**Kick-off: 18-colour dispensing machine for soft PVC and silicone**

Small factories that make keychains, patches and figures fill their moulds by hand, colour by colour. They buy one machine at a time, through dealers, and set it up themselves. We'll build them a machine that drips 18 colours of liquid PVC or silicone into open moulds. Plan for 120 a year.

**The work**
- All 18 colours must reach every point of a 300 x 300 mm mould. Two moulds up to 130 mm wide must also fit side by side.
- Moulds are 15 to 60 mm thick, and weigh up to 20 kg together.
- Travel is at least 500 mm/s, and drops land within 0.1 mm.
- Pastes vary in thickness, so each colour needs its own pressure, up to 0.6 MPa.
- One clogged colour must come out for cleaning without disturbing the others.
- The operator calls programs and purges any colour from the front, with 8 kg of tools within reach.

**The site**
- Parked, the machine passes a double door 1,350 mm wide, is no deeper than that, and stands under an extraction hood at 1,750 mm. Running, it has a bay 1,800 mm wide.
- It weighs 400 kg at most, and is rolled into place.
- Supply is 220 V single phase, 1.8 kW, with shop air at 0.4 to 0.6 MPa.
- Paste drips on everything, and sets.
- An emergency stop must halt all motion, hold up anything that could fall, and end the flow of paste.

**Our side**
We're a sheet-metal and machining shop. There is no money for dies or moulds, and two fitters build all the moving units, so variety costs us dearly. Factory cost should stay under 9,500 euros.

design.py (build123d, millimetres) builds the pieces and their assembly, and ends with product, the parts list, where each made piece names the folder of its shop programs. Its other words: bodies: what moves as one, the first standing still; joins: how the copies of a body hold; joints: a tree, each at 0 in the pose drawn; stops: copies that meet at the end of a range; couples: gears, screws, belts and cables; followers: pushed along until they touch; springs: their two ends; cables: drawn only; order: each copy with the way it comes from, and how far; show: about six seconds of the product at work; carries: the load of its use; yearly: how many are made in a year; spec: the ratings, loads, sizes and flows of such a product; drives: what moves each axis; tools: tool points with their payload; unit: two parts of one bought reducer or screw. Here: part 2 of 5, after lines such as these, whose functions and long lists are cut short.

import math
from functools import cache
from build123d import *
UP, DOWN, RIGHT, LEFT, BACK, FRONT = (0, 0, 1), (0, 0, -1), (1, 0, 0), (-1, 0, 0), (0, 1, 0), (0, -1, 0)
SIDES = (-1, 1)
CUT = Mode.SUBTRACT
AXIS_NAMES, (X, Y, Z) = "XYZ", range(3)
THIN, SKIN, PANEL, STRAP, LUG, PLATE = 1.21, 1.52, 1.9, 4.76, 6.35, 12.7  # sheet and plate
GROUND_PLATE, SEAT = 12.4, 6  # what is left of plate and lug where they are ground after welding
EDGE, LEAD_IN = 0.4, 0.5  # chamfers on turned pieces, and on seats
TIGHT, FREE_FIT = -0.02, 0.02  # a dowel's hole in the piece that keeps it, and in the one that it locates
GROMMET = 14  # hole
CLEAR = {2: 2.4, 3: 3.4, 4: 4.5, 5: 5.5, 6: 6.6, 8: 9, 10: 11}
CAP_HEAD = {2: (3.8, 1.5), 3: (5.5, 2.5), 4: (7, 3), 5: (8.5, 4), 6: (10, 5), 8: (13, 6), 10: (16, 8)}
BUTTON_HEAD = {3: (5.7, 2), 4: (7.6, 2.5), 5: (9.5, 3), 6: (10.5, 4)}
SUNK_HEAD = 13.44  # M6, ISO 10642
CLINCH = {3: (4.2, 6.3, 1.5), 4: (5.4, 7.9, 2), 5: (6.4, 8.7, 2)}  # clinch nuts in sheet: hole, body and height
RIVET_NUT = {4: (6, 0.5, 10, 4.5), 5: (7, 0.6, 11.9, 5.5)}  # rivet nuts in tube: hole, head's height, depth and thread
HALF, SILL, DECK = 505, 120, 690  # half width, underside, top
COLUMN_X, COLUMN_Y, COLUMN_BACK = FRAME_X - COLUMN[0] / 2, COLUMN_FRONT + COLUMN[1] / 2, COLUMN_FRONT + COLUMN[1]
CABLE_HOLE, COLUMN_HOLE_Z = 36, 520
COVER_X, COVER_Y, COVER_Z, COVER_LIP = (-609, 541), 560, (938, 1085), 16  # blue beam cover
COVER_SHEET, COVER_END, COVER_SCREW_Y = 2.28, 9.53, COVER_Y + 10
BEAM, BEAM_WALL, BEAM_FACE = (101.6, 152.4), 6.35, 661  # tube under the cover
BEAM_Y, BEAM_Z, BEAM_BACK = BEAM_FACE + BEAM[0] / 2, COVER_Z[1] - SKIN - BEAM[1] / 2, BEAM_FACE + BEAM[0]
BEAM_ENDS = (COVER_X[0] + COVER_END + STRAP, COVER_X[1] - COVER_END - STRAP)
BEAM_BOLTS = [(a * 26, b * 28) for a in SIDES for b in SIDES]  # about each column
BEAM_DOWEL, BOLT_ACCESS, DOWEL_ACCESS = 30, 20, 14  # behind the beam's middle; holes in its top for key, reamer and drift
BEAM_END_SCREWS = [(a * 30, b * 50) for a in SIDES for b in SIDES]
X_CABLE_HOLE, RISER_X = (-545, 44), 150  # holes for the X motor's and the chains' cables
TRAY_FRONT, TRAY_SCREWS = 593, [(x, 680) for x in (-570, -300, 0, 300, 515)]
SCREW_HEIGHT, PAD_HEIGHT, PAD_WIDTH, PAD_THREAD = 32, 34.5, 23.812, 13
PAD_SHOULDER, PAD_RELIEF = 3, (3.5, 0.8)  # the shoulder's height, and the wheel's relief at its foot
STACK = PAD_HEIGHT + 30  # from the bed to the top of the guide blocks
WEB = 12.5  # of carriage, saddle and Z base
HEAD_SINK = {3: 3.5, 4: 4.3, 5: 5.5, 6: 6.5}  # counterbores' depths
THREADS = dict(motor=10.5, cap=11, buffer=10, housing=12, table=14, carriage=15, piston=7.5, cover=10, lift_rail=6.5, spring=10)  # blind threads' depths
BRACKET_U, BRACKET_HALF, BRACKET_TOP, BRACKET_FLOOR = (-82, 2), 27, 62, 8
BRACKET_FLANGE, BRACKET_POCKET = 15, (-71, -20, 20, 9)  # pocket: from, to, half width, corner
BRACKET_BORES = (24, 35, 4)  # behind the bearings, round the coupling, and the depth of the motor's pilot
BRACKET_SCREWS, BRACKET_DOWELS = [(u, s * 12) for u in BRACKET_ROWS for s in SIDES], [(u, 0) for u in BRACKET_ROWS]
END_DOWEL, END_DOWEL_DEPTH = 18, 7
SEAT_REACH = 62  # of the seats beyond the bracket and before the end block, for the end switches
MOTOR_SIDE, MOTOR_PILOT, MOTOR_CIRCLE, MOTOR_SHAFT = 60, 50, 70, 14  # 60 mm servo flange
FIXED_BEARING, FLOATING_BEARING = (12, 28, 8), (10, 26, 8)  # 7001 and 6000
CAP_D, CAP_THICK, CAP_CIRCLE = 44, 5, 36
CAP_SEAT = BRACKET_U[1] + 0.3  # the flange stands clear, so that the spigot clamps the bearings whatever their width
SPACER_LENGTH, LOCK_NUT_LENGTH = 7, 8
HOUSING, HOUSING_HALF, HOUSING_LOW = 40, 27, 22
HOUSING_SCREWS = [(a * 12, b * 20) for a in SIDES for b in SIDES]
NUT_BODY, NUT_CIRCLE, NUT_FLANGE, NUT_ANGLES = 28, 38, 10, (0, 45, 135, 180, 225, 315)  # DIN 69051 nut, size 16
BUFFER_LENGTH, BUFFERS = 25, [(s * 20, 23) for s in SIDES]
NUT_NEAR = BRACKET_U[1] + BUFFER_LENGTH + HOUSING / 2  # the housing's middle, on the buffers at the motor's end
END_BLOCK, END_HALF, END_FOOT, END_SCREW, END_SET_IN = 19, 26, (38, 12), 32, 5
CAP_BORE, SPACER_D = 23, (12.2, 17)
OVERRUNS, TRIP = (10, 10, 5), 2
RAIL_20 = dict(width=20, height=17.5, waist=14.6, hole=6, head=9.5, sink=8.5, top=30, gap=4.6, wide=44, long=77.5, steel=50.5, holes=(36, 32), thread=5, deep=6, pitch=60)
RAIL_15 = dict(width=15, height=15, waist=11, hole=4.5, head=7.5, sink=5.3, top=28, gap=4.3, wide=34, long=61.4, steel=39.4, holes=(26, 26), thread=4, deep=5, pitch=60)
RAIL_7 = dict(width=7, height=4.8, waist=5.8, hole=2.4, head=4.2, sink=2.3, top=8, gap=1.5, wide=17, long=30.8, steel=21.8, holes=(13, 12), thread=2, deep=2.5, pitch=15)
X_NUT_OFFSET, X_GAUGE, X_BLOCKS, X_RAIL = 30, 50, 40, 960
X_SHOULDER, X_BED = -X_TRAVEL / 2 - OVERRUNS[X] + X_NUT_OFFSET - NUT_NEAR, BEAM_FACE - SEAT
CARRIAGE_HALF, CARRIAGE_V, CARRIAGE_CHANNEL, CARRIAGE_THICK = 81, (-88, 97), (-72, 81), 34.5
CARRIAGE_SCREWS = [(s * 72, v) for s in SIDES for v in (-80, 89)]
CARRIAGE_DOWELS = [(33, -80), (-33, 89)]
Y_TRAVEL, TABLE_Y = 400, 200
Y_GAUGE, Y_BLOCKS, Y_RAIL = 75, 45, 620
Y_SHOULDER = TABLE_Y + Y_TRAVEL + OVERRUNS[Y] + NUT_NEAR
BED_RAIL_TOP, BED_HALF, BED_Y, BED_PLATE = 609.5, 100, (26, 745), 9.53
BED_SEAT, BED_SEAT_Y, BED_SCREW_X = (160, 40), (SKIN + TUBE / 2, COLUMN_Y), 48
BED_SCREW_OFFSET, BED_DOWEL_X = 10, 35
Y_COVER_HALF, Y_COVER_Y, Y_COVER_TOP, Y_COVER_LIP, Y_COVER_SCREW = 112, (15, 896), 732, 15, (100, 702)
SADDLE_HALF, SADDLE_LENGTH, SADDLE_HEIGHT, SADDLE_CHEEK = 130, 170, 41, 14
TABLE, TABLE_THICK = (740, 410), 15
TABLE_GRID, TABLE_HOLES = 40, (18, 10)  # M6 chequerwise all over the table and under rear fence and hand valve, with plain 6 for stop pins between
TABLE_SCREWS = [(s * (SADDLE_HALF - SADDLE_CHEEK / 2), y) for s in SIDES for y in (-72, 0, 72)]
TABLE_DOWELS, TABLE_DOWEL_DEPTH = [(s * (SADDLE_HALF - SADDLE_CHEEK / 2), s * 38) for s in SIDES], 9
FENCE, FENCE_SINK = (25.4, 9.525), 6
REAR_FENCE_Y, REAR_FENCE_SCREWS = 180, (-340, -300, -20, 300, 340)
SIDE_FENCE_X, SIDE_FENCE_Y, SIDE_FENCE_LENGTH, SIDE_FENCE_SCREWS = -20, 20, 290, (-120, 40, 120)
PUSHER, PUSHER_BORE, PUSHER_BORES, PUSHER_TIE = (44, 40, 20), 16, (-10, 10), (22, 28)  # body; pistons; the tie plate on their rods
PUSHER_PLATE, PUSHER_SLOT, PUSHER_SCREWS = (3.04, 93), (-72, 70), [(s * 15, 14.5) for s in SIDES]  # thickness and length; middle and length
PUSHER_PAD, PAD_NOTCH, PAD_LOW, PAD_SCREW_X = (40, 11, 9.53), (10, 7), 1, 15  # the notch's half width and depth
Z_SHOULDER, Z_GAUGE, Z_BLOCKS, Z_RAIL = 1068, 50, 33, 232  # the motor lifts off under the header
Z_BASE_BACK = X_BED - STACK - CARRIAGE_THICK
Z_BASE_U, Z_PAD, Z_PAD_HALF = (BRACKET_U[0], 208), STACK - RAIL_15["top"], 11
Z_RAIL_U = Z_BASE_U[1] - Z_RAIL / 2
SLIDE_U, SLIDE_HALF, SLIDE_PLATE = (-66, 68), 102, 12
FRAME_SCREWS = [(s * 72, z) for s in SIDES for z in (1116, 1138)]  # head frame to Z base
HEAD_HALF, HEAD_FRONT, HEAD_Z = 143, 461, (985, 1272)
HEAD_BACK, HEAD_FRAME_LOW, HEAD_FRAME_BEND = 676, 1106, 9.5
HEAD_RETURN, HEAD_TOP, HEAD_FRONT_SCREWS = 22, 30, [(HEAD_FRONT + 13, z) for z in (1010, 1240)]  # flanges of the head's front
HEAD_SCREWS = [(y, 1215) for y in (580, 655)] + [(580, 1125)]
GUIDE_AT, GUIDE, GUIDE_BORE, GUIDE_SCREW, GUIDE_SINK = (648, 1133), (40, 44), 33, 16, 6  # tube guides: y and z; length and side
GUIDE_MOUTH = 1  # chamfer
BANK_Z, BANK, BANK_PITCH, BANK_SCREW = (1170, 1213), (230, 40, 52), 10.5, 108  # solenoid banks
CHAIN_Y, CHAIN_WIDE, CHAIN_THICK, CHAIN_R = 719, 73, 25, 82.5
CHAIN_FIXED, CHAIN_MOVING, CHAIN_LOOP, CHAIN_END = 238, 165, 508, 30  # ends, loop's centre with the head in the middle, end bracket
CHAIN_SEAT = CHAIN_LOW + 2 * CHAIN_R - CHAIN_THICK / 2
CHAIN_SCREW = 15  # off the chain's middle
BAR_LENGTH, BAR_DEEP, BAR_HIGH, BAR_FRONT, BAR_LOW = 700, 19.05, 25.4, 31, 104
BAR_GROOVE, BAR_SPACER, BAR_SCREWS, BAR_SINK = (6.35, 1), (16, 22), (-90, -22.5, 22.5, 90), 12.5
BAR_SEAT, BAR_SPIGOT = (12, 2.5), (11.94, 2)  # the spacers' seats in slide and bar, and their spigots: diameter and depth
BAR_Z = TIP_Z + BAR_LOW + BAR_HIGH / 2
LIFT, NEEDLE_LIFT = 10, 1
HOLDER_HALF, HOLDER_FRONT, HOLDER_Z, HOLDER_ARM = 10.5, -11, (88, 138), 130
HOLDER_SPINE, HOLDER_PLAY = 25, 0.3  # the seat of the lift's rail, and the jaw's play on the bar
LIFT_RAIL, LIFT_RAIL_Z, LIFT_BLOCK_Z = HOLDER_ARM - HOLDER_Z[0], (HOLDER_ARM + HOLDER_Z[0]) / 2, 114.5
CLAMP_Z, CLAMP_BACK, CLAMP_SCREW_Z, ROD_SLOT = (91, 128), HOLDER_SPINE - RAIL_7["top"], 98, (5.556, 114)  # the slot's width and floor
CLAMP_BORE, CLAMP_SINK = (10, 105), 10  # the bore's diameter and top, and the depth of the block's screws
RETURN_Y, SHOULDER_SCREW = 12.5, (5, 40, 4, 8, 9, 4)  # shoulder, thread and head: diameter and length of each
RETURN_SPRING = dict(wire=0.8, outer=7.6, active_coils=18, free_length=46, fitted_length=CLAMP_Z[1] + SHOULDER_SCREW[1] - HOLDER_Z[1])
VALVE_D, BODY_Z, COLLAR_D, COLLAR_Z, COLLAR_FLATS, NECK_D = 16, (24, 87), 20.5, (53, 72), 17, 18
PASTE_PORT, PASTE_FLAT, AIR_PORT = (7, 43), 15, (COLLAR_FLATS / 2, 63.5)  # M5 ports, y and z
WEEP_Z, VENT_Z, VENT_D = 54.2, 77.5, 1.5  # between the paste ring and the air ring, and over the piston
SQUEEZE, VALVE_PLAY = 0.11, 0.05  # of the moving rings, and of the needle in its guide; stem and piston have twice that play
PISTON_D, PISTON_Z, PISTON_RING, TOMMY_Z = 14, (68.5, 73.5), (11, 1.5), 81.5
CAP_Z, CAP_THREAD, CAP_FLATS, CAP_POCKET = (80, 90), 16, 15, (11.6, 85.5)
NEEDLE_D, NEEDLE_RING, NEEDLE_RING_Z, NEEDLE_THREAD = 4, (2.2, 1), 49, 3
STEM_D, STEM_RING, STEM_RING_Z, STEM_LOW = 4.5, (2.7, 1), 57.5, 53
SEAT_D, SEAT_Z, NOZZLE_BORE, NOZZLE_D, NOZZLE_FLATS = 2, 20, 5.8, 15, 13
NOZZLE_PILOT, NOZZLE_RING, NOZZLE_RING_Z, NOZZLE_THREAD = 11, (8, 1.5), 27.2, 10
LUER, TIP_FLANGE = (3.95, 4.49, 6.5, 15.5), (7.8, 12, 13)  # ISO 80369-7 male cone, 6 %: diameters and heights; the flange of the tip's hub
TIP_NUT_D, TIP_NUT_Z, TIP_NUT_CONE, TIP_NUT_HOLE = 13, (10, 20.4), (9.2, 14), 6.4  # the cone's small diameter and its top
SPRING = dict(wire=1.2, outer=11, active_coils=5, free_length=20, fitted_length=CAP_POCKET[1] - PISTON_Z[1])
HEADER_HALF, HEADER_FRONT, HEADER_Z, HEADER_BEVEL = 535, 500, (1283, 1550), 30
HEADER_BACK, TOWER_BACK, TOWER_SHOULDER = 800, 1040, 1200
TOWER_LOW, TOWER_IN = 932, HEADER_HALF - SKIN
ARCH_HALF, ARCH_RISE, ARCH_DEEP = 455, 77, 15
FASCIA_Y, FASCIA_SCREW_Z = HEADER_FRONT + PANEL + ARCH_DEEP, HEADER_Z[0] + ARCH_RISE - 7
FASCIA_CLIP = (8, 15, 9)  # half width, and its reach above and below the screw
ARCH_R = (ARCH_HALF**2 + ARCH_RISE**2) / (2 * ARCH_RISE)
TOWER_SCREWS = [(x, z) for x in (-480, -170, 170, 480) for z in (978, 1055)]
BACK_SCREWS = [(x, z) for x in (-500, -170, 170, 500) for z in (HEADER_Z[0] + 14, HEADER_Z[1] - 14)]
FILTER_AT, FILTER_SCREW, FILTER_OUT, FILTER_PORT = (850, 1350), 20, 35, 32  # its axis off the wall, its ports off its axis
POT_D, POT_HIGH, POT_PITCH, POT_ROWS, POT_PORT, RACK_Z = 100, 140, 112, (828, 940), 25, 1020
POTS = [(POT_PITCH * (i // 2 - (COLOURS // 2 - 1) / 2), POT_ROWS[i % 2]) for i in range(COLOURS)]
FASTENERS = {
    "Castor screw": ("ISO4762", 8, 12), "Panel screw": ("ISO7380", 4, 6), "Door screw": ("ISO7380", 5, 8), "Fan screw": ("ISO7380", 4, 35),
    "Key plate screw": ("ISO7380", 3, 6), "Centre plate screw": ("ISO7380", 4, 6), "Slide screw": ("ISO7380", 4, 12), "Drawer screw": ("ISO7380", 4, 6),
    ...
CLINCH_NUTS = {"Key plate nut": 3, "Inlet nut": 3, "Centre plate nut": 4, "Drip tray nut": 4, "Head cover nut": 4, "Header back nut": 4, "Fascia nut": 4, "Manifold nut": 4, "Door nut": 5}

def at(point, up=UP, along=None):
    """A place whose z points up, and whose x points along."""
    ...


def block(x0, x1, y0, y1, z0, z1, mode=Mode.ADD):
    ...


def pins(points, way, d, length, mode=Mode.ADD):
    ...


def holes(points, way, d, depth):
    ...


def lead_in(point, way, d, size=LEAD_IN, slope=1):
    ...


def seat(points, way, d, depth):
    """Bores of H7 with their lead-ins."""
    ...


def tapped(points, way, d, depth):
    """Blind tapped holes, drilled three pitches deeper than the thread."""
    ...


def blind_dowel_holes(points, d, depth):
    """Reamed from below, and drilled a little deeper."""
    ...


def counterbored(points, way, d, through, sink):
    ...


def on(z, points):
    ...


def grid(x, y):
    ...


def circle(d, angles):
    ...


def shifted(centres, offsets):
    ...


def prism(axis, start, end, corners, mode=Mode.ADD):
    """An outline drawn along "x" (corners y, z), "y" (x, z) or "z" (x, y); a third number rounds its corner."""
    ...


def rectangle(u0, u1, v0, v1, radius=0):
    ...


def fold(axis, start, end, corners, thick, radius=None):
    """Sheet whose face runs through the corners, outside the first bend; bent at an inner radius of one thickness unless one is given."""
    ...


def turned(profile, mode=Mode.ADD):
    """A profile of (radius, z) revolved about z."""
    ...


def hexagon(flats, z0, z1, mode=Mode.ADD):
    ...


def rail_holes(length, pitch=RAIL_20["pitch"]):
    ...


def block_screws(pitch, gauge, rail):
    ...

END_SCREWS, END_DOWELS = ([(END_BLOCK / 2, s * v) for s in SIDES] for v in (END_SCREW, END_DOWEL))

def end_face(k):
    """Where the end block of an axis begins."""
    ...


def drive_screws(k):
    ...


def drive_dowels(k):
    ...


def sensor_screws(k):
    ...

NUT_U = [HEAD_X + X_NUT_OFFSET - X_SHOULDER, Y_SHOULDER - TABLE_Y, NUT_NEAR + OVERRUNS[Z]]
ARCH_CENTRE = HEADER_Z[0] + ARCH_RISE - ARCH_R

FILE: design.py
def make_fascia():
    """The recessed face inside the arch; its origin is the middle of its lower edge."""
    with BuildPart() as fascia:
        with BuildSketch(Plane.XZ):
            with Locations((0, ARCH_CENTRE - HEADER_Z[0] - PANEL)):
                Circle(ARCH_R + 4)
            Rectangle(2 * ARCH_HALF, 2 * ARCH_RISE, align=(Align.CENTER, Align.MIN), mode=Mode.INTERSECT)
        extrude(amount=-SKIN)
        holes([(0, 0, FASCIA_SCREW_Z - HEADER_Z[0] - PANEL)], BACK, CLEAR[4], SKIN)
    return fascia.part


def make_fascia_clip():
    """Welded behind the header's face; the fascia, welded along its foot, is screwed to it at the crown."""
    (half, above, below), back = FASCIA_CLIP, FASCIA_Y + 2 * SKIN
    with BuildPart() as clip:
        fold("x", -half, half, [(HEADER_FRONT + PANEL, above), (back, above), (back, -below)], SKIN)
        holes([(0, back, 0)], FRONT, CLINCH[4][0], SKIN)
    return clip.part


def make_header_tie():
    with BuildPart() as tie:
        fold("x", -TOWER_IN, TOWER_IN, [(HEADER_BACK - 14, HEADER_Z[0]), (HEADER_BACK, HEADER_Z[0]), (HEADER_BACK, HEADER_Z[0] + 24)], PANEL)
        holes([(x, HEADER_BACK, z) for x, z in BACK_SCREWS[::2]], FRONT, CLINCH[4][0], PANEL)
    return tie.part


def make_header_back():
    with BuildPart() as back:
        prism("y", 0, THIN, rectangle(-TOWER_IN + 3, TOWER_IN - 3, HEADER_Z[0] + 4, HEADER_Z[1] - 4, 3))
        holes([(x, 0, z) for x, z in BACK_SCREWS], BACK, CLEAR[4], THIN)
        holes([(TOWER_IN - FILTER_OUT, 0, FILTER_AT[1])], BACK, GROMMET, THIN)  # the air main
    return back.part


def make_pot_shelf():
    with BuildPart() as shelf:
        fold("x", -TOWER_IN, TOWER_IN, [(BEAM_BACK + PANEL, 0), (TOWER_BACK, 0), (TOWER_BACK, 25)], SKIN)
    return shelf.part


def make_pot_rack():
    back = POT_ROWS[1] + POT_D / 2 + 20
    with BuildPart() as rack:
        fold("x", -TOWER_IN, TOWER_IN, [(BEAM_BACK + PANEL, 0), (back, 0), (back, -18)], SKIN)
        holes(on(0, POTS), DOWN, POT_D + 1, SKIN)
    return rack.part


# ---------------------------------------------------------------- What the three axes share

MOTOR_SCREWS = circle(MOTOR_CIRCLE, (45, 135, 225, 315))
CAP_SCREWS = circle(CAP_CIRCLE, (0, 90, 180, 270))
NUT_SCREWS = circle(NUT_CIRCLE, NUT_ANGLES)


def across(u, points):
    """Points about the screw's axis, on a face at u."""
    return [(u, v, SCREW_HEIGHT + w) for v, w in points]


BRACKET_SIDE = [(BRACKET_U[0], MOTOR_SIDE / 2), (BRACKET_U[0] + BRACKET_FLANGE - 7, MOTOR_SIDE / 2), (BRACKET_U[0] + BRACKET_FLANGE + 7, BRACKET_HALF), (BRACKET_U[1], BRACKET_HALF)]
BRACKET_OUTLINE = [(u, -v) for u, v in BRACKET_SIDE] + BRACKET_SIDE[::-1]


def make_motor_bracket():
    """Holds the motor and the screw's fixed bearings, with a window to the coupling."""
    back, front = BRACKET_U
    u0, u1, half, corner = BRACKET_POCKET
    shoulder, room, pilot = BRACKET_BORES
    with BuildPart() as bracket:
        prism("z", 0, BRACKET_TOP, BRACKET_OUTLINE)
        prism("z", BRACKET_FLOOR, BRACKET_TOP, rectangle(u0, u1, -half, half, corner), CUT)
        holes(on(0, BRACKET_SCREWS), UP, CLEAR[6], BRACKET_FLOOR)
        holes(on(0, BRACKET_DOWELS), UP, 5 + FREE_FIT, BRACKET_FLOOR)
        seat(across(front, [(0, 0)]), LEFT, FIXED_BEARING[1], front + 2 * FIXED_BEARING[2])
        holes(across(front, [(0, 0)]), LEFT, shoulder, front - u1 + 2)
        seat(across(back, [(0, 0)]), RIGHT, MOTOR_PILOT, pilot)
        holes(across(back, [(0, 0)]), RIGHT, room, u0 - back + corner)
        tapped(across(back, MOTOR_SCREWS), RIGHT, 5, THREADS["motor"])
        tapped(across(front, CAP_SCREWS), LEFT, 4, THREADS["cap"])
        tapped(across(front, BUFFERS), LEFT, 5, THREADS["buffer"])
    return bracket.part


SPIGOT_R, CAP_TOP = FIXED_BEARING[1] / 2 - 0.05, CAP_SEAT + CAP_THICK
BEARING_CAP_PROFILE = [(SPIGOT_R - 0.3, 0), (SPIGOT_R, 0.3), (SPIGOT_R, CAP_SEAT), (CAP_D / 2, CAP_SEAT), (CAP_D / 2, CAP_TOP - 0.5), (CAP_D / 2 - 0.5, CAP_TOP)]


def make_bearing_cap():
    """Its spigot presses the outer rings against the bracket's shoulder."""
    with BuildPart() as cap:
        turned([(CAP_BORE / 2, 0), *BEARING_CAP_PROFILE, (CAP_BORE / 2, CAP_TOP)])
        holes(on(CAP_SEAT, CAP_SCREWS), UP, CLEAR[4], CAP_THICK)
    return cap.part


def sleeve(bore, outside, length):
    r = outside / 2
    turned([(bore / 2, 0), (r - EDGE, 0), (r, EDGE), (r, length - EDGE), (r - EDGE, length), (bore / 2, length)])


def make_bearing_spacer():
    with BuildPart() as spacer:
        sleeve(*SPACER_D, SPACER_LENGTH)
    return spacer.part


def make_nut_housing():
    with BuildPart() as housing:
        block(-HOUSING / 2, HOUSING / 2, -HOUSING_HALF, HOUSING_HALF, SCREW_HEIGHT - HOUSING_LOW, STACK)
        seat(across(HOUSING / 2, [(0, 0)]), LEFT, NUT_BODY, HOUSING)
        tapped(across(HOUSING / 2, NUT_SCREWS), LEFT, 5, THREADS["housing"])
        tapped(on(STACK, HOUSING_SCREWS), DOWN, 6, THREADS["housing"])
    return housing.part


def make_end_block():
    """Carries the floating bearing, whose outer ring is free to slide."""
    foot, high = END_FOOT
    with BuildPart() as end:
        block(0, END_BLOCK, -foot, foot, 0, high)
        block(0, END_BLOCK, -END_HALF, END_HALF, 0, BRACKET_TOP)
        seat(across(0, [(0, 0)]), RIGHT, FLOATING_BEARING[1], END_BLOCK)
        holes(across(0, BUFFERS), RIGHT, 5, END_BLOCK)
        holes(on(0, END_SCREWS), UP, CLEAR[6], high)
        blind_dowel_holes(on(0, END_DOWELS), 5, END_DOWEL_DEPTH)
    return end.part


RAIL_EDGE = RAIL_20["width"] / 2


def rail_pad(length):
    """The rail lies on z = 0, against the shoulder."""
    block(-length / 2, length / 2, -RAIL_EDGE, PAD_WIDTH - RAIL_EDGE, -PAD_HEIGHT - SEAT, PAD_SHOULDER)
    block(-length / 2, length / 2, -RAIL_EDGE, RAIL_EDGE, 0, PAD_SHOULDER, CUT)
    block(-length / 2, length / 2, RAIL_EDGE - PAD_RELIEF[0], RAIL_EDGE, -PAD_RELIEF[1], 0, CUT)
    tapped([(u, 0, 0) for u in rail_holes(length)], DOWN, 5, PAD_THREAD)


def drive_seat(outline, screws, dowels, switch):
    """Welded on the beam or the Y bed, whose threads take the screws."""
    prism("z", -SEAT, 0, outline)
    holes(on(0, screws), DOWN, CLEAR[6], SEAT)
    holes(on(0, dowels), DOWN, 5 + TIGHT, SEAT)
    holes(on(0, switch), DOWN, 3, SEAT)


def make_bracket_seat():
    with BuildPart() as pad:
        drive_seat(rectangle(BRACKET_U[0], BRACKET_U[1] + SEAT_REACH, -MOTOR_SIDE / 2, MOTOR_SIDE / 2, 3), BRACKET_SCREWS, BRACKET_DOWELS, sensor_screws(X)[:2])
    return pad.part


def make_end_seat():
    with BuildPart() as pad:
        drive_seat(rectangle(-SEAT_REACH, END_BLOCK, -END_FOOT[0], END_FOOT[0], 3), END_SCREWS, END_DOWELS, shifted([(-end_face(X), 0)], sensor_screws(X)[2:]))
    return pad.part


# ---------------------------------------------------------------- Y axis and table

Y_RAIL_U = NUT_NEAR + OVERRUNS[Y] + Y_TRAVEL / 2
BED_ROWS = [Y_SHOULDER - y - BED_SCREW_OFFSET for y in BED_SEAT_Y]
BED_SCREWS, BED_DOWELS = [(u, s * BED_SCREW_X) for u in BED_ROWS for s in SIDES], [(u, BED_DOWEL_X) for u in BED_ROWS]


def make_y_bed():
    """Its dowel holes are reamed through into the bed seats once it is screwed down."""
    with BuildPart() as bed:
        prism("z", -BED_PLATE, 0, rectangle(Y_SHOULDER - BED_Y[1], Y_SHOULDER - BED_Y[0], -BED_HALF, BED_HALF, 6))
        holes(on(0, BED_SCREWS), DOWN, CLEAR[8], BED_PLATE)
        holes(on(0, BED_DOWELS), DOWN, 6 + TIGHT, BED_PLATE)
        holes(on(0, drive_screws(Y)), DOWN, 6, BED_PLATE)
    return bed.part


def make_y_rail_pad():
    with BuildPart() as pad:
        rail_pad(Y_RAIL)
    return pad.part


def make_saddle():
    """Passes under the Y cover, and reaches up on both sides of it to the table."""
    half = SADDLE_LENGTH / 2
    with BuildPart() as saddle:
        block(-half, half, -SADDLE_HALF, SADDLE_HALF, 0, SADDLE_HEIGHT)
        block(-half, half, SADDLE_CHEEK - SADDLE_HALF, SADDLE_HALF - SADDLE_CHEEK, WEB, SADDLE_HEIGHT, CUT)
        counterbored(on(WEB, block_screws(Y_BLOCKS, Y_GAUGE, RAIL_20)), DOWN, 5, WEB, HEAD_SINK[5])
        counterbored(on(WEB, HOUSING_SCREWS), DOWN, 6, WEB, HEAD_SINK[6])
        tapped([(-y, x, SADDLE_HEIGHT) for x, y in TABLE_SCREWS], DOWN, 6, THREADS["table"])
        holes([(-y, x, SADDLE_HEIGHT) for x, y in TABLE_DOWELS], DOWN, 6 + TIGHT, SADDLE_HEIGHT)
    return saddle.part


TABLE_OUTLINE = rectangle(-TABLE[0] / 2, TABLE[0] / 2, -TABLE[1] / 2, TABLE[1] / 2, 4)
FENCE_SCREWS = [(x, REAR_FENCE_Y) for x in REAR_FENCE_SCREWS] + [(SIDE_FENCE_X, SIDE_FENCE_Y + y) for y in SIDE_FENCE_SCREWS]


def make_table():
    with BuildPart() as table:
        prism("z", -TABLE_THICK, 0, TABLE_OUTLINE)
        with GridLocations(TABLE_GRID, TABLE_GRID, *TABLE_HOLES):
            Hole(6 / 2)
        with Locations(*TABLE_SCREWS):
            CounterSinkHole(CLEAR[6] / 2, SUNK_HEAD / 2, counter_sink_angle=90)
        blind_dowel_holes(on(-TABLE_THICK, TABLE_DOWELS), 6, TABLE_DOWEL_DEPTH)
    return table.part


def fence(length, screws):
    block(-length / 2, length / 2, -FENCE[0] / 2, FENCE[0] / 2, 0, FENCE[1])
    counterbored([(x, 0, FENCE[1]) for x in screws], DOWN, 6, FENCE[1], FENCE_SINK)


def make_rear_fence():
    with BuildPart() as bar:
        fence(TABLE[0], REAR_FENCE_SCREWS)
    return bar.part


def make_side_fence():
    with BuildPart() as bar:
        fence(SIDE_FENCE_LENGTH, SIDE_FENCE_SCREWS)
    return bar.part


def make_slotted_strap():
    with BuildPart() as strap:
        with BuildSketch():
            RectangleRounded(24, 110, 4)
            SlotOverall(70, CLEAR[6], rotation=90, mode=CUT)
        extrude(amount=STRAP)
    return strap.part


def make_pusher_plate():
    """Screwed to the back of a pusher, in whose coordinates it lies."""
    half, back, (thick, length), (middle, slot) = PUSHER[0] / 2, -PUSHER[1] / 2, PUSHER_PLATE, PUSHER_SLOT
    with BuildPart() as plate:
        fold("x", -half, half, [(back - length, 0), (back, 0), (back, PUSHER[2])], thick)
        holes([(x, back, z) for x, z in PUSHER_SCREWS], FRONT, CLEAR[4], thick)
        with BuildSketch():
            with Locations((0, middle)):
                SlotOverall(slot, CLEAR[6], rotation=90)
        extrude(amount=thick, mode=CUT)
    return plate.part


def make_pusher_pad():
    """Its notch takes a mould's corner."""
    (wide, long, thick), (half, deep) = PUSHER_PAD, PAD_NOTCH
    with BuildPart() as pad:
        prism("z", 0, thick, [(-wide / 2, 0), (wide / 2, 0), (wide / 2, long, 1), (half, long), (0, long - deep, 1), (-half, long), (-wide / 2, long, 1)])
        holes([(s * PAD_SCREW_X, 0, thick / 2) for s in SIDES], BACK, CLEAR[4], long)
    return pad.part


def make_y_cover():
    half, (front, back), top = Y_COVER_HALF, Y_COVER_Y, Y_COVER_TOP
    with BuildPart() as cover:
        fold("x", 2 * PANEL - half, half - 2 * PANEL, [(front, DECK + 0.5), (front, top), (back, top), (back, DECK + 0.5)], PANEL)
        fold("y", front + 2 * PANEL, back - 2 * PANEL, [(-half, top - Y_COVER_LIP), (-half, top), (half, top), (half, top - Y_COVER_LIP)], PANEL)
        holes([(s * Y_COVER_SCREW[0], front, Y_COVER_SCREW[1]) for s in SIDES], BACK, CLEAR[4], back - front)
    return cover.part


def make_y_cover_liner():
    """Welded between the cover's lips, it closes a box that bends 2 mm under 1000 N"""
    with BuildPart() as liner:
        block(PANEL - Y_COVER_HALF, Y_COVER_HALF - PANEL, Y_COVER_Y[0] + PANEL, Y_COVER_Y[1] - PANEL, 0, SKIN)
    return liner.part


def make_cover_lug():
    x, z = Y_COVER_SCREW
    with BuildPart() as lug:
        block(-x - 8, x + 8, 0, LUG, 0, 2 * (z - DECK))
        holes([(s * x, 0, z - DECK) for s in SIDES], BACK, 4, LUG)
    return lug.part


# ---------------------------------------------------------------- Beam and X axis

CHAIN_FIXED_SCREWS = [(s * (CHAIN_FIXED - CHAIN_END / 2), CHAIN_Y + b * CHAIN_SCREW) for s in SIDES for b in SIDES]
CHAIN_MOVING_SCREWS = [(s * (CHAIN_MOVING - CHAIN_END / 2), CHAIN_Y + b * CHAIN_SCREW) for s in SIDES for b in SIDES]
COLUMN_BOLTS = shifted([(s * COLUMN_X, 0) for s in SIDES], BEAM_BOLTS)


def make_beam():
    """Its origin is the middle of its section, over the middle of the machine. Once it is bolted down square to Y, its dowel holes are reamed through into the column caps."""
    front, top = -BEAM[0] / 2, BEAM[1] / 2
    with BuildPart() as beam:
        with BuildSketch(Plane.YZ.offset(BEAM_ENDS[0])):
            RectangleRounded(*BEAM, 2 * BEAM_WALL)
            RectangleRounded(BEAM[0] - 2 * BEAM_WALL, BEAM[1] - 2 * BEAM_WALL, BEAM_WALL, mode=CUT)
        extrude(amount=BEAM_ENDS[1] - BEAM_ENDS[0])
        holes(on(-top, COLUMN_BOLTS), UP, CLEAR[10], BEAM_WALL)
        holes([(s * COLUMN_X, BEAM_DOWEL, -top) for s in SIDES], UP, 8 + TIGHT, BEAM_WALL)
        holes([(s * COLUMN_X, 0, -top) for s in SIDES], UP, CABLE_HOLE, BEAM_WALL)
        holes(on(top, COLUMN_BOLTS), DOWN, BOLT_ACCESS, BEAM_WALL)
        holes([(s * COLUMN_X, BEAM_DOWEL, top) for s in SIDES], DOWN, DOWEL_ACCESS, BEAM_WALL)
        holes([(s * RISER_X, CHAIN_Y - BEAM_Y, top) for s in SIDES], DOWN, CABLE_HOLE, BEAM_WALL)
        holes([(x, y - BEAM_Y, top) for x, y in TRAY_SCREWS], DOWN, 4, BEAM_WALL)
        holes([(x, y - BEAM_Y, top) for x, y in CHAIN_FIXED_SCREWS], DOWN, 5, BEAM_WALL)
        holes([(X_SHOULDER + u, front, v) for u, v in drive_screws(X)], BACK, 6, BEAM_WALL)
        holes([(X_CABLE_HOLE[0], front, s * X_CABLE_HOLE[1]) for s in SIDES], BACK, CABLE_HOLE, BEAM_WALL)
        holes([(x, -front, z - BEAM_Z) for x, z in TOWER_SCREWS], FRONT, 6, BEAM_WALL)
    return beam.part


def make_x_rail_pad():
    """Two lie end to end under each rail, and are ground as one."""
    with BuildPart() as pad:
        rail_pad(X_RAIL / 2)
    return pad.part


def make_beam_end():
    with BuildPart() as end:
        prism("x", 0, STRAP, rectangle(-BEAM[0] / 2, BEAM[0] / 2, -BEAM[1] / 2, BEAM[1] / 2, 2 * BEAM_WALL))
        holes([(0, y, z) for y, z in BEAM_END_SCREWS], RIGHT, 5, STRAP)
    return end.part


def make_beam_cover():
    """A strip through the carriage; with four screws out it slides off sideways."""
    (left, right), (low, top), lip = COVER_X, COVER_Z, COVER_Y + COVER_LIP
    with BuildPart() as cover:
        fold("x", left, right, [(lip, low), (COVER_Y, low), (COVER_Y, top), (lip, top)], COVER_SHEET)
        holes([(x, COVER_SCREW_Y, low) for x in COVER_END_X], UP, CLEAR[4], top - low)
    return cover.part


COVER_END_X, COVER_END_Z = (COVER_X[0] + COVER_END / 2, COVER_X[1] - COVER_END / 2), (COVER_Z[0] + COVER_SHEET, COVER_Z[1] - COVER_SHEET)
COVER_END_OUTLINE = rectangle(COVER_Y + COVER_SHEET, BEAM_BACK - 1, *COVER_END_Z, 3)


def make_cover_end():
    """Carries the beam cover; the left one comes off to change the X motor."""
    with BuildPart() as end:
        prism("x", -COVER_END / 2, COVER_END / 2, COVER_END_OUTLINE)
        holes([(-COVER_END / 2, BEAM_Y + y, BEAM_Z + z) for y, z in BEAM_END_SCREWS], RIGHT, CLEAR[6], COVER_END)  # wide, to set the cover clear of the carriage
        for z, way in zip(COVER_END_Z, (UP, DOWN)):
            tapped([(0, COVER_SCREW_Y, z)], way, 4, THREADS["cover"])
    return end.part


def make_chain_tray():
    with BuildPart() as tray:
        prism("z", 0, SKIN, rectangle(*COVER_X, TRAY_FRONT, BEAM_BACK - 1, 2))
        holes(on(0, TRAY_SCREWS), UP, CLEAR[4], SKIN)
        holes(on(0, CHAIN_FIXED_SCREWS), UP, CLEAR[5], SKIN)
        holes([(s * RISER_X, CHAIN_Y, 0) for s in SIDES], UP, CABLE_HOLE, SKIN)
    return tray.part


def make_x_carriage():
    """The beam cover runs through its channel; the Z base bridges its two lands."""
    with BuildPart() as carriage:
        block(-CARRIAGE_HALF, CARRIAGE_HALF, *CARRIAGE_V, 0, CARRIAGE_THICK)
        block(-CARRIAGE_HALF, CARRIAGE_HALF, *CARRIAGE_CHANNEL, WEB, CARRIAGE_THICK, CUT)
        counterbored(on(WEB, block_screws(X_BLOCKS, X_GAUGE, RAIL_20)), DOWN, 5, WEB, HEAD_SINK[5])
        counterbored(on(WEB, shifted([(X_NUT_OFFSET, 0)], HOUSING_SCREWS)), DOWN, 6, WEB, HEAD_SINK[6])
        tapped(on(CARRIAGE_THICK, CARRIAGE_SCREWS), DOWN, 6, THREADS["carriage"])
        holes(on(CARRIAGE_THICK, CARRIAGE_DOWELS), DOWN, 6 + TIGHT, CARRIAGE_THICK)
    return carriage.part


# ---------------------------------------------------------------- Z axis and head


def on_z_base(points):
    """From the carriage's coordinates to the Z base's."""
    return [(Z_SHOULDER - BEAM_Z - v, u) for u, v in points]


BAR_U = Z_SHOULDER - NUT_U[Z] - BAR_Z
SLIDE_OUTLINE = rectangle(*SLIDE_U, -SLIDE_HALF, SLIDE_HALF, 5)
Z_RAIL_EDGE = Z_GAUGE + RAIL_15["width"] / 2


def make_z_base():
    with BuildPart() as base:
        block(*Z_BASE_U, -CARRIAGE_HALF, CARRIAGE_HALF, -WEB, 0)
        for s in SIDES:
            block(*Z_BASE_U, s * Z_GAUGE - Z_PAD_HALF, s * Z_GAUGE + Z_PAD_HALF, 0, Z_PAD + PAD_SHOULDER)
        block(*Z_BASE_U, -Z_RAIL_EDGE, Z_RAIL_EDGE, Z_PAD, Z_PAD + PAD_SHOULDER, CUT)
        tapped([(Z_RAIL_U + u, s * Z_GAUGE, Z_PAD) for u in rail_holes(Z_RAIL) for s in SIDES], DOWN, 4, PAD_THREAD)
        holes(on(0, drive_screws(Z)), DOWN, 6, WEB)
        holes(on(0, drive_dowels(Z)), DOWN, 5 + TIGHT, WEB)
        holes(on(0, sensor_screws(Z)), DOWN, 3, WEB)
        holes(on(0, on_z_base(CARRIAGE_SCREWS)), DOWN, CLEAR[6], WEB)
        holes(on(0, on_z_base(CARRIAGE_DOWELS)), DOWN, 6 + FREE_FIT, WEB)
        holes([(Z_SHOULDER - z, x, 0) for x, z in FRAME_SCREWS], DOWN, 5, WEB)
    return base.part


def make_z_slide():
    with BuildPart() as slide:
        prism("z", 0, SLIDE_PLATE, SLIDE_OUTLINE)
        counterbored(on(SLIDE_PLATE, block_screws(Z_BLOCKS, Z_GAUGE, RAIL_15)), DOWN, 4, SLIDE_PLATE, HEAD_SINK[4])
        counterbored(on(SLIDE_PLATE, HOUSING_SCREWS), DOWN, 6, SLIDE_PLATE, HEAD_SINK[6])
        holes([(BAR_U, v, 0) for v in BAR_SCREWS], UP, 8, SLIDE_PLATE)
        seat([(BAR_U, v, SLIDE_PLATE) for v in BAR_SCREWS], DOWN, *BAR_SEAT)
    return slide.part


GUIDE_SCREWS = [(s * GUIDE_SCREW, s * GUIDE_SCREW) for s in SIDES]
GUIDE_OUTLINE = rectangle(-GUIDE[1] / 2, GUIDE[1] / 2, -GUIDE[1] / 2, GUIDE[1] / 2, 3)
HEAD_INNER = HEAD_HALF - SKIN

def make_head_frame():
    """Carries the solenoid banks, the tube guides, the chains' moving ends and the head's sides."""
    front, back, inner, bend = Z_BASE_BACK, CHAIN_Y + CHAIN_WIDE / 2, HEAD_INNER, HEAD_FRAME_BEND + LUG
    with BuildPart() as frame:
        fold("x", bend - inner, inner - bend, [(front, HEAD_FRAME_LOW), (front, CHAIN_SEAT), (back, CHAIN_SEAT)], LUG, HEAD_FRAME_BEND)
        fold("z", HEAD_FRAME_LOW, CHAIN_SEAT - bend, [(-inner, HEAD_BACK), (-inner, front), (inner, front), (inner, HEAD_BACK)], LUG, HEAD_FRAME_BEND)
        block(-CHAIN_MOVING, CHAIN_MOVING, back - CHAIN_WIDE, back, CHAIN_SEAT - LUG, CHAIN_SEAT)
        prism("z", CHAIN_SEAT - LUG, CHAIN_SEAT, rectangle(-110, 110, back - CHAIN_WIDE - 40, back + 20, 10), CUT)  # the tubes drop through here
        holes(on(CHAIN_SEAT, CHAIN_MOVING_SCREWS), DOWN, 5, LUG)
        holes([(x, front, z) for x, z in FRAME_SCREWS], BACK, CLEAR[5], LUG)
        holes([(s * BANK_SCREW, front, z) for s in SIDES for z in BANK_Z], BACK, 4, LUG)
        holes([(-inner, *GUIDE_AT)], RIGHT, GUIDE_BORE + 1, 2 * inner)
        holes([(-inner, y, z) for y, z in HEAD_SCREWS + shifted([GUIDE_AT], GUIDE_SCREWS)], RIGHT, 4, 2 * inner)
    return frame.part


def make_head_cover():
    """The head's front: it lifts out upward, behind the valves and their tubes."""
    half, (low, top) = HEAD_INNER, HEAD_Z
    with BuildPart() as cover:
        fold("x", 2 * SKIN - half, half - 2 * SKIN, [(HEAD_FRONT, low), (HEAD_FRONT, top), (HEAD_FRONT + HEAD_TOP, top)], SKIN)
        fold("z", low, top - 2 * SKIN, [(-half, HEAD_FRONT + HEAD_RETURN), (-half, HEAD_FRONT), (half, HEAD_FRONT), (half, HEAD_FRONT + HEAD_RETURN)], SKIN)
        holes([(-half, y, z) for y, z in HEAD_FRONT_SCREWS], RIGHT, CLINCH[4][0], 2 * half)
    return cover.part


def make_head_side():
    """Its steps clear the beam and the tube guide."""
    (low, top), front = HEAD_Z, HEAD_FRONT + 2 * SKIN
    guide_y, guide_z = GUIDE_AT[0] - GUIDE[1] / 2 - 2, GUIDE_AT[1] + GUIDE[1] / 2 + 2
    with BuildPart() as side:
        prism("x", -SKIN / 2, SKIN / 2, [(front, low, 2), (Z_BASE_BACK, low, 2), (Z_BASE_BACK, HEAD_FRAME_LOW, 2), (guide_y, HEAD_FRAME_LOW, 2), (guide_y, guide_z, 2),
                                         (HEAD_BACK, guide_z, 2), (HEAD_BACK, top, 2), (front, top, 2)])
        holes([(-SKIN / 2, y, z) for y, z in HEAD_SCREWS + HEAD_FRONT_SCREWS], RIGHT, CLEAR[4], SKIN)
    return side.part


def make_tube_guide():
    length = GUIDE[0]
    with BuildPart() as guide:
        prism("z", 0, length, GUIDE_OUTLINE)
        holes([(0, 0, 0)], UP, GUIDE_BORE, length)
        lead_in((0, 0, 0), UP, GUIDE_BORE, GUIDE_MOUTH)
        lead_in((0, 0, length), DOWN, GUIDE_BORE, GUIDE_MOUTH)
        counterbored(on(length, GUIDE_SCREWS), DOWN, 4, length, GUIDE_SINK)
    return guide.part


# ---------------------------------------------------------------- Valve bar and valves

BAR_MIDDLE = BAR_FRONT + BAR_DEEP / 2


def make_valve_bar():
    """The holders' set screws sit in the groove, anywhere along it."""
    wide, deep = BAR_GROOVE
    with BuildPart() as bar:
        Box(BAR_LENGTH, BAR_DEEP, BAR_HIGH)
        block(-BAR_LENGTH / 2, BAR_LENGTH / 2, -wide / 2, wide / 2, BAR_HIGH / 2 - deep, BAR_HIGH / 2, CUT)
        counterbored([(x, -BAR_DEEP / 2, 0) for x in BAR_SCREWS], BACK, 8, BAR_DEEP, BAR_SINK)
        seat([(x, BAR_DEEP / 2, 0) for x in BAR_SCREWS], FRONT, *BAR_SEAT)
    return bar.part


SPACER_END = [(BAR_SPIGOT[0] / 2 - EDGE, -BAR_SPIGOT[1]), (BAR_SPIGOT[0] / 2, EDGE - BAR_SPIGOT[1]), (BAR_SPIGOT[0] / 2, 0), (BAR_SPACER[0] / 2 - EDGE, 0), (BAR_SPACER[0] / 2, EDGE)]


def make_bar_spacer():
    """Its spigots locate the bar on the slide."""
    half = [(CLEAR[8] / 2, -BAR_SPIGOT[1]), *SPACER_END]
    with BuildPart() as spacer:
        turned(half + [(r, BAR_SPACER[1] - z) for r, z in half[::-1]])
    return spacer.part


LIFT_RAIL_SCREWS = [(0, HOLDER_SPINE, LIFT_RAIL_Z + u) for u in rail_holes(LIFT_RAIL, RAIL_7["pitch"])]
LIFT_BLOCK_SCREWS = [(x, LIFT_BLOCK_Z + u) for u, x in grid(RAIL_7["holes"][0] / 2, RAIL_7["holes"][1] / 2)]


def make_valve_holder():
    """Clamps on the bar; its spine carries the lift's rail, and its arm the cylinder and the return spring."""
    (low, top), back = HOLDER_Z, BAR_FRONT + BAR_DEEP
    with BuildPart() as holder:
        block(-HOLDER_HALF, HOLDER_HALF, HOLDER_FRONT, back, low, top)
        block(-HOLDER_HALF, HOLDER_HALF, HOLDER_FRONT, HOLDER_SPINE, low, HOLDER_ARM, CUT)
        block(-HOLDER_HALF, HOLDER_HALF, BAR_FRONT, back, BAR_LOW, BAR_LOW + BAR_HIGH + HOLDER_PLAY, CUT)
        holes([(0, 0, top)], DOWN, 8, top - HOLDER_ARM)  # M8 x 1 for the cylinder's nose
        holes([(0, RETURN_Y, top)], DOWN, CLEAR[SHOULDER_SCREW[0]], top - HOLDER_ARM)
        holes([(0, BAR_MIDDLE, top)], DOWN, 5, top - BAR_LOW - BAR_HIGH)
        tapped(LIFT_RAIL_SCREWS, BACK, RAIL_7["thread"], THREADS["lift_rail"])
    return holder.part


def make_valve_clamp():
    """Rides on the lift's block. The rod only pushes on the floor of its slot, and one set screw frees the valve or sets its height by 1 either way."""
    (low, top), (bore, bore_top), (slot, floor) = CLAMP_Z, CLAMP_BORE, ROD_SLOT
    with BuildPart() as clamp:
        block(-HOLDER_HALF, HOLDER_HALF, HOLDER_FRONT, CLAMP_BACK, low, top)
        seat([(0, 0, low)], UP, bore, bore_top - low)
        holes([(0, HOLDER_FRONT, CLAMP_SCREW_Z)], BACK, 4, -HOLDER_FRONT)
        block(-slot / 2, slot / 2, HOLDER_FRONT, 0, floor, top, CUT)
        holes([(0, 0, floor)], UP, slot, top - floor)
        counterbored([(x, HOLDER_FRONT, z) for x, z in LIFT_BLOCK_SCREWS], BACK, RAIL_7["thread"], CLAMP_BACK - HOLDER_FRONT, CLAMP_SINK)
        tapped([(0, RETURN_Y, top)], DOWN, SHOULDER_SCREW[2], THREADS["spring"])
    return clamp.part


POINT = 1 / math.tan(math.radians(59))  # a drill point's depth for each mm of radius
RING_LEAD = 3  # a ring's lead-in is so many times as long as it is wide: 18 degrees
# The body's bore from below: the nozzle's pilot, M10 x 1 and its run-out, paste room, needle guide, stem bore, air room, piston bore, and the cap's M16 x 1 with its run-out
# Guide, stem bore and piston bore are cut in one chucking, in a collet on the outside that was turned with the pilot.
# The cap, tightened to 5 N m, stresses the 1 mm wall round its thread to about 50 MPa, of 190.
BODY_BORE = [(NOZZLE_PILOT, 30), (NOZZLE_THREAD, 37), (NOZZLE_THREAD - 1, 38.5), (6, 46), (NEEDLE_D, 52), (STEM_D, 60), (6.5, PISTON_Z[0] - 1), (PISTON_D, 76.5), (CAP_THREAD - 1, 78.5), (CAP_THREAD, BODY_Z[1])]
BODY_LOWER = [(VALVE_D / 2 - EDGE, BODY_Z[0]), (VALVE_D / 2, BODY_Z[0] + EDGE), (VALVE_D / 2, COLLAR_Z[0]), (COLLAR_D / 2 - EDGE, COLLAR_Z[0]), (COLLAR_D / 2, COLLAR_Z[0] + EDGE)]
BODY_UPPER = [(NECK_D / 2 - EDGE, BODY_Z[1]), (NECK_D / 2, BODY_Z[1] - EDGE), (NECK_D / 2, COLLAR_Z[1]), (COLLAR_D / 2 - EDGE, COLLAR_Z[1]), (COLLAR_D / 2, COLLAR_Z[1] - EDGE)]
FLATS_Z = (COLLAR_Z[0], COLLAR_Z[1] + 0.5)
BODY_VENTS = [(COLLAR_FLATS / 2, WEEP_Z), (NECK_D / 2, VENT_Z)]


def make_valve_body():
    r, starts = COLLAR_D / 2, [BODY_Z[0]] + [z for _, z in BODY_BORE]
    bore = [(d / 2, z) for (d, end), start in zip(BODY_BORE, starts) for z in (start, end)]
    with BuildPart() as body:
        turned(bore + BODY_UPPER + BODY_LOWER[::-1])
        lead_in((0, 0, BODY_Z[0]), UP, NOZZLE_PILOT, slope=RING_LEAD)
        lead_in((0, 0, BODY_BORE[7][1]), DOWN, PISTON_D, slope=RING_LEAD)
        for (d, z), (above, _) in zip(BODY_BORE[4:6], BODY_BORE[5:7]):
            lead_in((0, 0, z), DOWN, d, (above - d) / 2, POINT)
        for s in SIDES:
            block(-r, r, s * COLLAR_FLATS / 2, s * r, *FLATS_Z, CUT)
        block(-r, r, PASTE_PORT[0], r, PASTE_PORT[1] - PASTE_FLAT / 2, PASTE_PORT[1] + PASTE_FLAT / 2, CUT)
        for (y, z), d in zip([PASTE_PORT, AIR_PORT, *BODY_VENTS], (5, 5, VENT_D, VENT_D)):
            holes([(0, y, z)], FRONT, d, y)
    return body.part


CAP_RELIEF, SPIGOT = (CAP_THREAD - 1.5, BODY_Z[1] - 1.5, BODY_Z[1]), (CLAMP_BORE[0] - 0.04, CLAMP_BORE[1] - 1)
CAP_NOSE = [(CAP_THREAD / 2 - 0.7, CAP_Z[0]), (CAP_THREAD / 2, CAP_Z[0] + 0.7)]  # M16 x 1
CAP_UPPER = [(SPIGOT[0] / 2 - LEAD_IN, SPIGOT[1]), (SPIGOT[0] / 2, SPIGOT[1] - LEAD_IN), (SPIGOT[0] / 2, CAP_Z[1]), (NECK_D / 2 - EDGE, CAP_Z[1]), (NECK_D / 2, CAP_Z[1] - EDGE)]


def make_valve_cap():
    """Seats the spring and stops the piston; the valve hangs by its spigot."""
    (relief, start, face), (pocket, floor), r = CAP_RELIEF, CAP_POCKET, NECK_D / 2
    with BuildPart() as cap:
        turned([(0, floor), (pocket / 2, floor), (pocket / 2, CAP_Z[0]), *CAP_NOSE, (CAP_THREAD / 2, start), (relief / 2, start), (relief / 2, face), (r, face), *CAP_UPPER[::-1], (0, SPIGOT[1])])
        for s in SIDES:
            block(s * CAP_FLATS / 2, s * r, -r, r, face, CAP_Z[1], CUT)
    return cap.part


def groove_for(ring, bore, squeeze=SQUEEZE):
    """Root diameter and width of the groove whose ring seals in that bore."""
    return round(bore - 2 * ring[1] * (1 - squeeze), 2), ring[1] + 0.5


def ring_groove(r, z, size):
    root, half = size[0] / 2, size[1] / 2
    return [(r, z - half), (root, z - half), (root, z + half), (r, z + half)]


PISTON_R, PISTON_RING_Z, PISTON_TOP, STEM_R = PISTON_D / 2 - VALVE_PLAY, sum(PISTON_Z) / 2, CAP_POCKET[1] - NEEDLE_LIFT, 3.75
PISTON_GROOVE = groove_for(PISTON_RING, PISTON_D)


def make_piston():
    """A tommy bar in its stem turns it onto the needle."""
    r, (low, top) = PISTON_R, PISTON_Z
    with BuildPart() as piston:
        turned([(0, low), (r - EDGE, low), (r, low + EDGE), *ring_groove(r, PISTON_RING_Z, PISTON_GROOVE), (r, top), (STEM_R, top), (STEM_R, PISTON_TOP - EDGE), (STEM_R - EDGE, PISTON_TOP), (0, PISTON_TOP)])
        tapped([(0, 0, low)], UP, NEEDLE_THREAD, THREADS["piston"])
        holes([(0, STEM_R, TOMMY_Z)], FRONT, 2, 2 * STEM_R)
    return piston.part


NEEDLE_R, NEEDLE_STEM_R, NEEDLE_POINT = (NEEDLE_D - VALVE_PLAY) / 2, STEM_D / 2 - VALVE_PLAY, 30  # the point's half angle
NEEDLE_CONE = [(r, SEAT_Z + (r - SEAT_D / 2) / math.tan(math.radians(NEEDLE_POINT))) for r in (0.3, NEEDLE_R)]
NEEDLE_STEP = [(NEEDLE_R, STEM_LOW), (NEEDLE_STEM_R, STEM_LOW + 1)]
NEEDLE_GROOVE, STEM_GROOVE = groove_for(NEEDLE_RING, NEEDLE_D), groove_for(STEM_RING, STEM_D)
NEEDLE_RELIEF, NEEDLE_TOP = (2.3, PISTON_Z[0], PISTON_Z[0] + 1.5), PISTON_Z[0] + 6
NEEDLE_NOSE = [(NEEDLE_THREAD / 2 - EDGE, NEEDLE_TOP), (NEEDLE_THREAD / 2, NEEDLE_TOP - EDGE)]  # M3 into the piston


def make_needle():
    (relief, shoulder, start), top = NEEDLE_RELIEF, NEEDLE_TOP
    with BuildPart() as needle:
        turned([(0, NEEDLE_CONE[0][1]), *NEEDLE_CONE, *ring_groove(NEEDLE_R, NEEDLE_RING_Z, NEEDLE_GROOVE), *NEEDLE_STEP, *ring_groove(NEEDLE_STEM_R, STEM_RING_Z, STEM_GROOVE),
                (NEEDLE_STEM_R, shoulder), (relief / 2, shoulder), (relief / 2, start), (NEEDLE_THREAD / 2, start), *NEEDLE_NOSE[::-1], (0, top)])
    return needle.part


NOZZLE_FLANGE, NOZZLE_TOP, NOZZLE_FLOOR = (BODY_Z[0] - 3, BODY_Z[0]), BODY_BORE[1][1] - 1.5, SEAT_Z + (NOZZLE_BORE - SEAT_D) / 2 * POINT
PILOT_R, PILOT_TOP, NOZZLE_GROOVE, NOZZLE_RELIEF = NOZZLE_PILOT / 2 - 0.015, BODY_BORE[0][1] - 0.5, groove_for(NOZZLE_RING, NOZZLE_PILOT, 0.2), (NOZZLE_THREAD - 1.5, 1.5)
NOZZLE_CONE = [(LUER[0] / 2, LUER[2]), (LUER[1] / 2, LUER[3]), (NOZZLE_THREAD / 2 - 0.7, LUER[3]), (NOZZLE_THREAD / 2, LUER[3] + 0.7)]  # M10 x 1 for the tip nut
NOZZLE_NOSE = [(NOZZLE_THREAD / 2 - 0.7, NOZZLE_TOP), (NOZZLE_THREAD / 2, NOZZLE_TOP - 0.7)]  # M10 x 1


def make_nozzle():
    """Its pilot and the needle's reamed seat are cut in one chucking; it ends in a Luer cone."""
    r, thread, (low, face), (relief, wide) = NOZZLE_D / 2, NOZZLE_THREAD / 2, NOZZLE_FLANGE, NOZZLE_RELIEF
    with BuildPart() as nozzle:
        turned([(SEAT_D / 2, LUER[2]), *NOZZLE_CONE, (thread, low - wide), (relief / 2, low - wide), (relief / 2, low), (r, low), (r, face),
                (PILOT_R, face), *ring_groove(PILOT_R, NOZZLE_RING_Z, NOZZLE_GROOVE), (PILOT_R, PILOT_TOP), (relief / 2, PILOT_TOP), (relief / 2, PILOT_TOP + wide), (thread, PILOT_TOP + wide),
                *NOZZLE_NOSE[::-1], (NOZZLE_BORE / 2, NOZZLE_TOP), (NOZZLE_BORE / 2, NOZZLE_FLOOR), (SEAT_D / 2, SEAT_Z)])
        for s in SIDES:
            block(s * NOZZLE_FLATS / 2, s * r, -r, r, low, face, CUT)
    return nozzle.part


TIP_NUT_THREAD = LUER[3] - 1.5
TIP_NUT_LOWER = [(TIP_NUT_CONE[0] / 2, TIP_NUT_Z[0]), (TIP_NUT_D / 2, TIP_NUT_CONE[1])]
TIP_NUT_UPPER = [(TIP_NUT_D / 2 - EDGE, TIP_NUT_Z[1]), (TIP_NUT_D / 2, TIP_NUT_Z[1] - EDGE)]


def make_tip_nut():
    """Draws the tip's hub onto the Luer cone by its flange."""
    (low, top), r, floor = TIP_NUT_Z, NOZZLE_THREAD / 2, TIP_FLANGE[1]
    with BuildPart() as nut:  # the knurl is drawn plain
        turned([(TIP_NUT_HOLE / 2, low), *TIP_NUT_LOWER, *TIP_NUT_UPPER[::-1], (r, top), (r, TIP_NUT_THREAD), (r - 0.5, TIP_NUT_THREAD), (r - 0.5, floor), (TIP_NUT_HOLE / 2, floor)])
    return nut.part


def coil(spring):
    pins([(0, 0, 0)], UP, spring["outer"], spring["fitted_length"])
    holes([(0, 0, 0)], UP, spring["outer"] - 2 * spring["wire"], spring["fitted_length"])


def make_needle_spring():
    with BuildPart() as spring:
        coil(SPRING)
    return spring.part


def make_return_spring():
    with BuildPart() as spring:
        coil(RETURN_SPRING)
    return spring.part


# ---------------------------------------------------------------- Bought: fasteners, seals and bearings

ORIGIN = [(0, 0, 0)]


@cache
def make_screw(standard, d, length):
    tip = min(0.12 * d, 0.6)
    shank = [(0, -length), (d / 2 - tip, -length), (d / 2, tip - length), (d / 2, 0)]
    with BuildPart() as screw:
        if standard == "ISO4762":
            head, key = CAP_HEAD[d]
            turned(shank + [(head / 2, 0), (head / 2, 0.9 * d), (head / 2 - 0.1 * d, d), (0, d)])
            hexagon(key, 0.45 * d, d, CUT)
        elif standard == "ISO7380":
            head, key = BUTTON_HEAD[d]
            turned(shank + [(head / 2, 0), (head / 2, 0.08 * d), (0.44 * head, 0.25 * d), (0.65 * key, 0.55 * d), (0, 0.55 * d)])
            hexagon(key, 0.2 * d, d, CUT)
        elif standard == "ISO10642":
            turned(shank[:-1] + [(d / 2, (d - SUNK_HEAD) / 2), (SUNK_HEAD / 2, 0), (0, 0)])
            hexagon(4, -2.5, 0, CUT)
        else:
            turned(shank + [(0, 0)])
            hexagon(d / 2, -2, 0, CUT)
    return screw.part


def screws(name, points, up=UP, frame=Location()):
    return [frame * at(p, up) * make_screw(*FASTENERS[name]) for p in points]


@cache
def make_nut(d, flats, height):
    with BuildPart() as nut:
        hexagon(flats, 0, height)
        holes(ORIGIN, UP, d, height)
    return nut.part


@cache
def make_clinch_nut(d):
    """Its body stands on z = 0, and its shank is pressed into the sheet."""
    hole, body, high = CLINCH[d]
    with BuildPart() as nut:
        turned([(d / 2, -0.9), (hole / 2, -0.9), (hole / 2, 0), (body / 2, 0), (body / 2, high), (d / 2, high)])
    return nut.part


def clinch_nuts(name, points, up, frame=Location()):
    return [frame * at(p, up) * make_clinch_nut(CLINCH_NUTS[name]) for p in points]


def make_rivet_nut(d):
    hole, head, deep, thread = RIVET_NUT[d]
    r, neck = hole / 2, d / 2 + 0.3
    with BuildPart() as nut:  # drawn without the collar that folds out behind the wall
        turned([(d / 2, -deep), (r - EDGE, -deep), (r, EDGE - deep), (r, 0), (r + 0.45, 0), (r + 0.45, head), (neck, head), (neck, thread - deep), (d / 2, thread - deep)])
    return nut.part


def make_nylon_nut():
    with BuildPart() as nut:
        hexagon(7, 0, 3.2)
        turned([(0, 3.2), (3.3, 3.2), (2.8, 5), (0, 5)])
        holes(ORIGIN, UP, 4, 5)
    return nut.part


STUD_FLANGE = 1


def make_weld_stud():
    with BuildPart() as stud:
        turned([(0, 0), (3.25, 0), (3.25, STUD_FLANGE), (2.5, STUD_FLANGE), (2.5, 11.5), (2, 12), (0, 12)])
    return stud.part


@cache
def make_dowel(d, length):
    with BuildPart() as dowel:
        Cylinder(d / 2, length, align=(Align.CENTER, Align.CENTER, Align.MIN))
        chamfer(dowel.edges().filter_by(GeomType.CIRCLE), d / 10)
    return dowel.part


@cache
def make_o_ring(bore, cord):
    with BuildPart() as ring:
        Torus((bore + cord) / 2, cord / 2)
    return ring.part


@cache
def make_inner_ring(bore, outside, width):
    with BuildPart() as ring:
        pins(ORIGIN, UP, bore + 0.32 * (outside - bore), width)
        holes(ORIGIN, UP, bore, width)
    return ring.part


@cache
def make_outer_ring(bore, outside, width):
    """With the balls and shields, which stand back from its faces."""
    inner, lip, r = (bore + 0.32 * (outside - bore)) / 2 + 0.05, outside / 2 - 0.16 * (outside - bore), outside / 2
    with BuildPart() as ring:
        turned([(inner, 0.3), (lip, 0.3), (lip, 0), (r, 0), (r, width), (lip, width), (lip, width - 0.3), (inner, width - 0.3)])
    return ring.part


def make_shoulder_screw():
    """ISO 7379; its shoulder seats on z = 0."""
    d, length, thread, deep, head, high = SHOULDER_SCREW
    with BuildPart() as screw:
        turned([(0, -deep), (thread / 2 - EDGE, -deep), (thread / 2, EDGE - deep), (thread / 2, -2), (1.5, -2), (1.5, 0), (d / 2, 0), (d / 2, length), (head / 2, length),
                (head / 2, length + high - EDGE), (head / 2 - EDGE, length + high), (0, length + high)])
        hexagon(2.5, length + high - 2, length + high, CUT)
    return screw.part


def make_brass_tipped_screw():
    """M4 x 6; its tip presses on z = 0."""
    with BuildPart() as screw:
        turned([(0, 0), (0.95, 0), (0.95, 0.9), (1.6, 0.9), (2, 1.3), (2, 6), (0, 6)])
        hexagon(2, 3.5, 6, CUT)
    return screw.part


def make_circlip():
    with BuildPart() as clip:
        pins(ORIGIN, UP, 13.4, 1)
        block(-3.5, 3.5, 4, 8, 0, 1)
        holes(ORIGIN, UP, 9.6, 1)
        block(-0.6, 0.6, 0, 8, 0, 1, CUT)
        holes([(s * 2, 6.4, 0) for s in SIDES], UP, 1.5, 1)
    return clip.part


# ---------------------------------------------------------------- Bought: guides and drives


def rail_section(size, length, play, mode):
    w, n, h = size["width"] / 2 + play, size["waist"] / 2 + play, size["height"]
    half = [(w, -play), (w, 0.45 * h), (n, 0.58 * h), (n, 0.68 * h), (w, 0.8 * h), (w, h + play)]
    prism("x", -length / 2, length / 2, half + [(-y, z) for y, z in half[::-1]], mode)


def make_rail(size, length):
    tops = [(u, 0, size["height"]) for u in rail_holes(length, size["pitch"])]
    with BuildPart() as rail:
        rail_section(size, length, 0, Mode.ADD)
        holes(tops, DOWN, size["hole"], size["height"])
        holes(tops, DOWN, size["head"], size["sink"])
    return rail.part
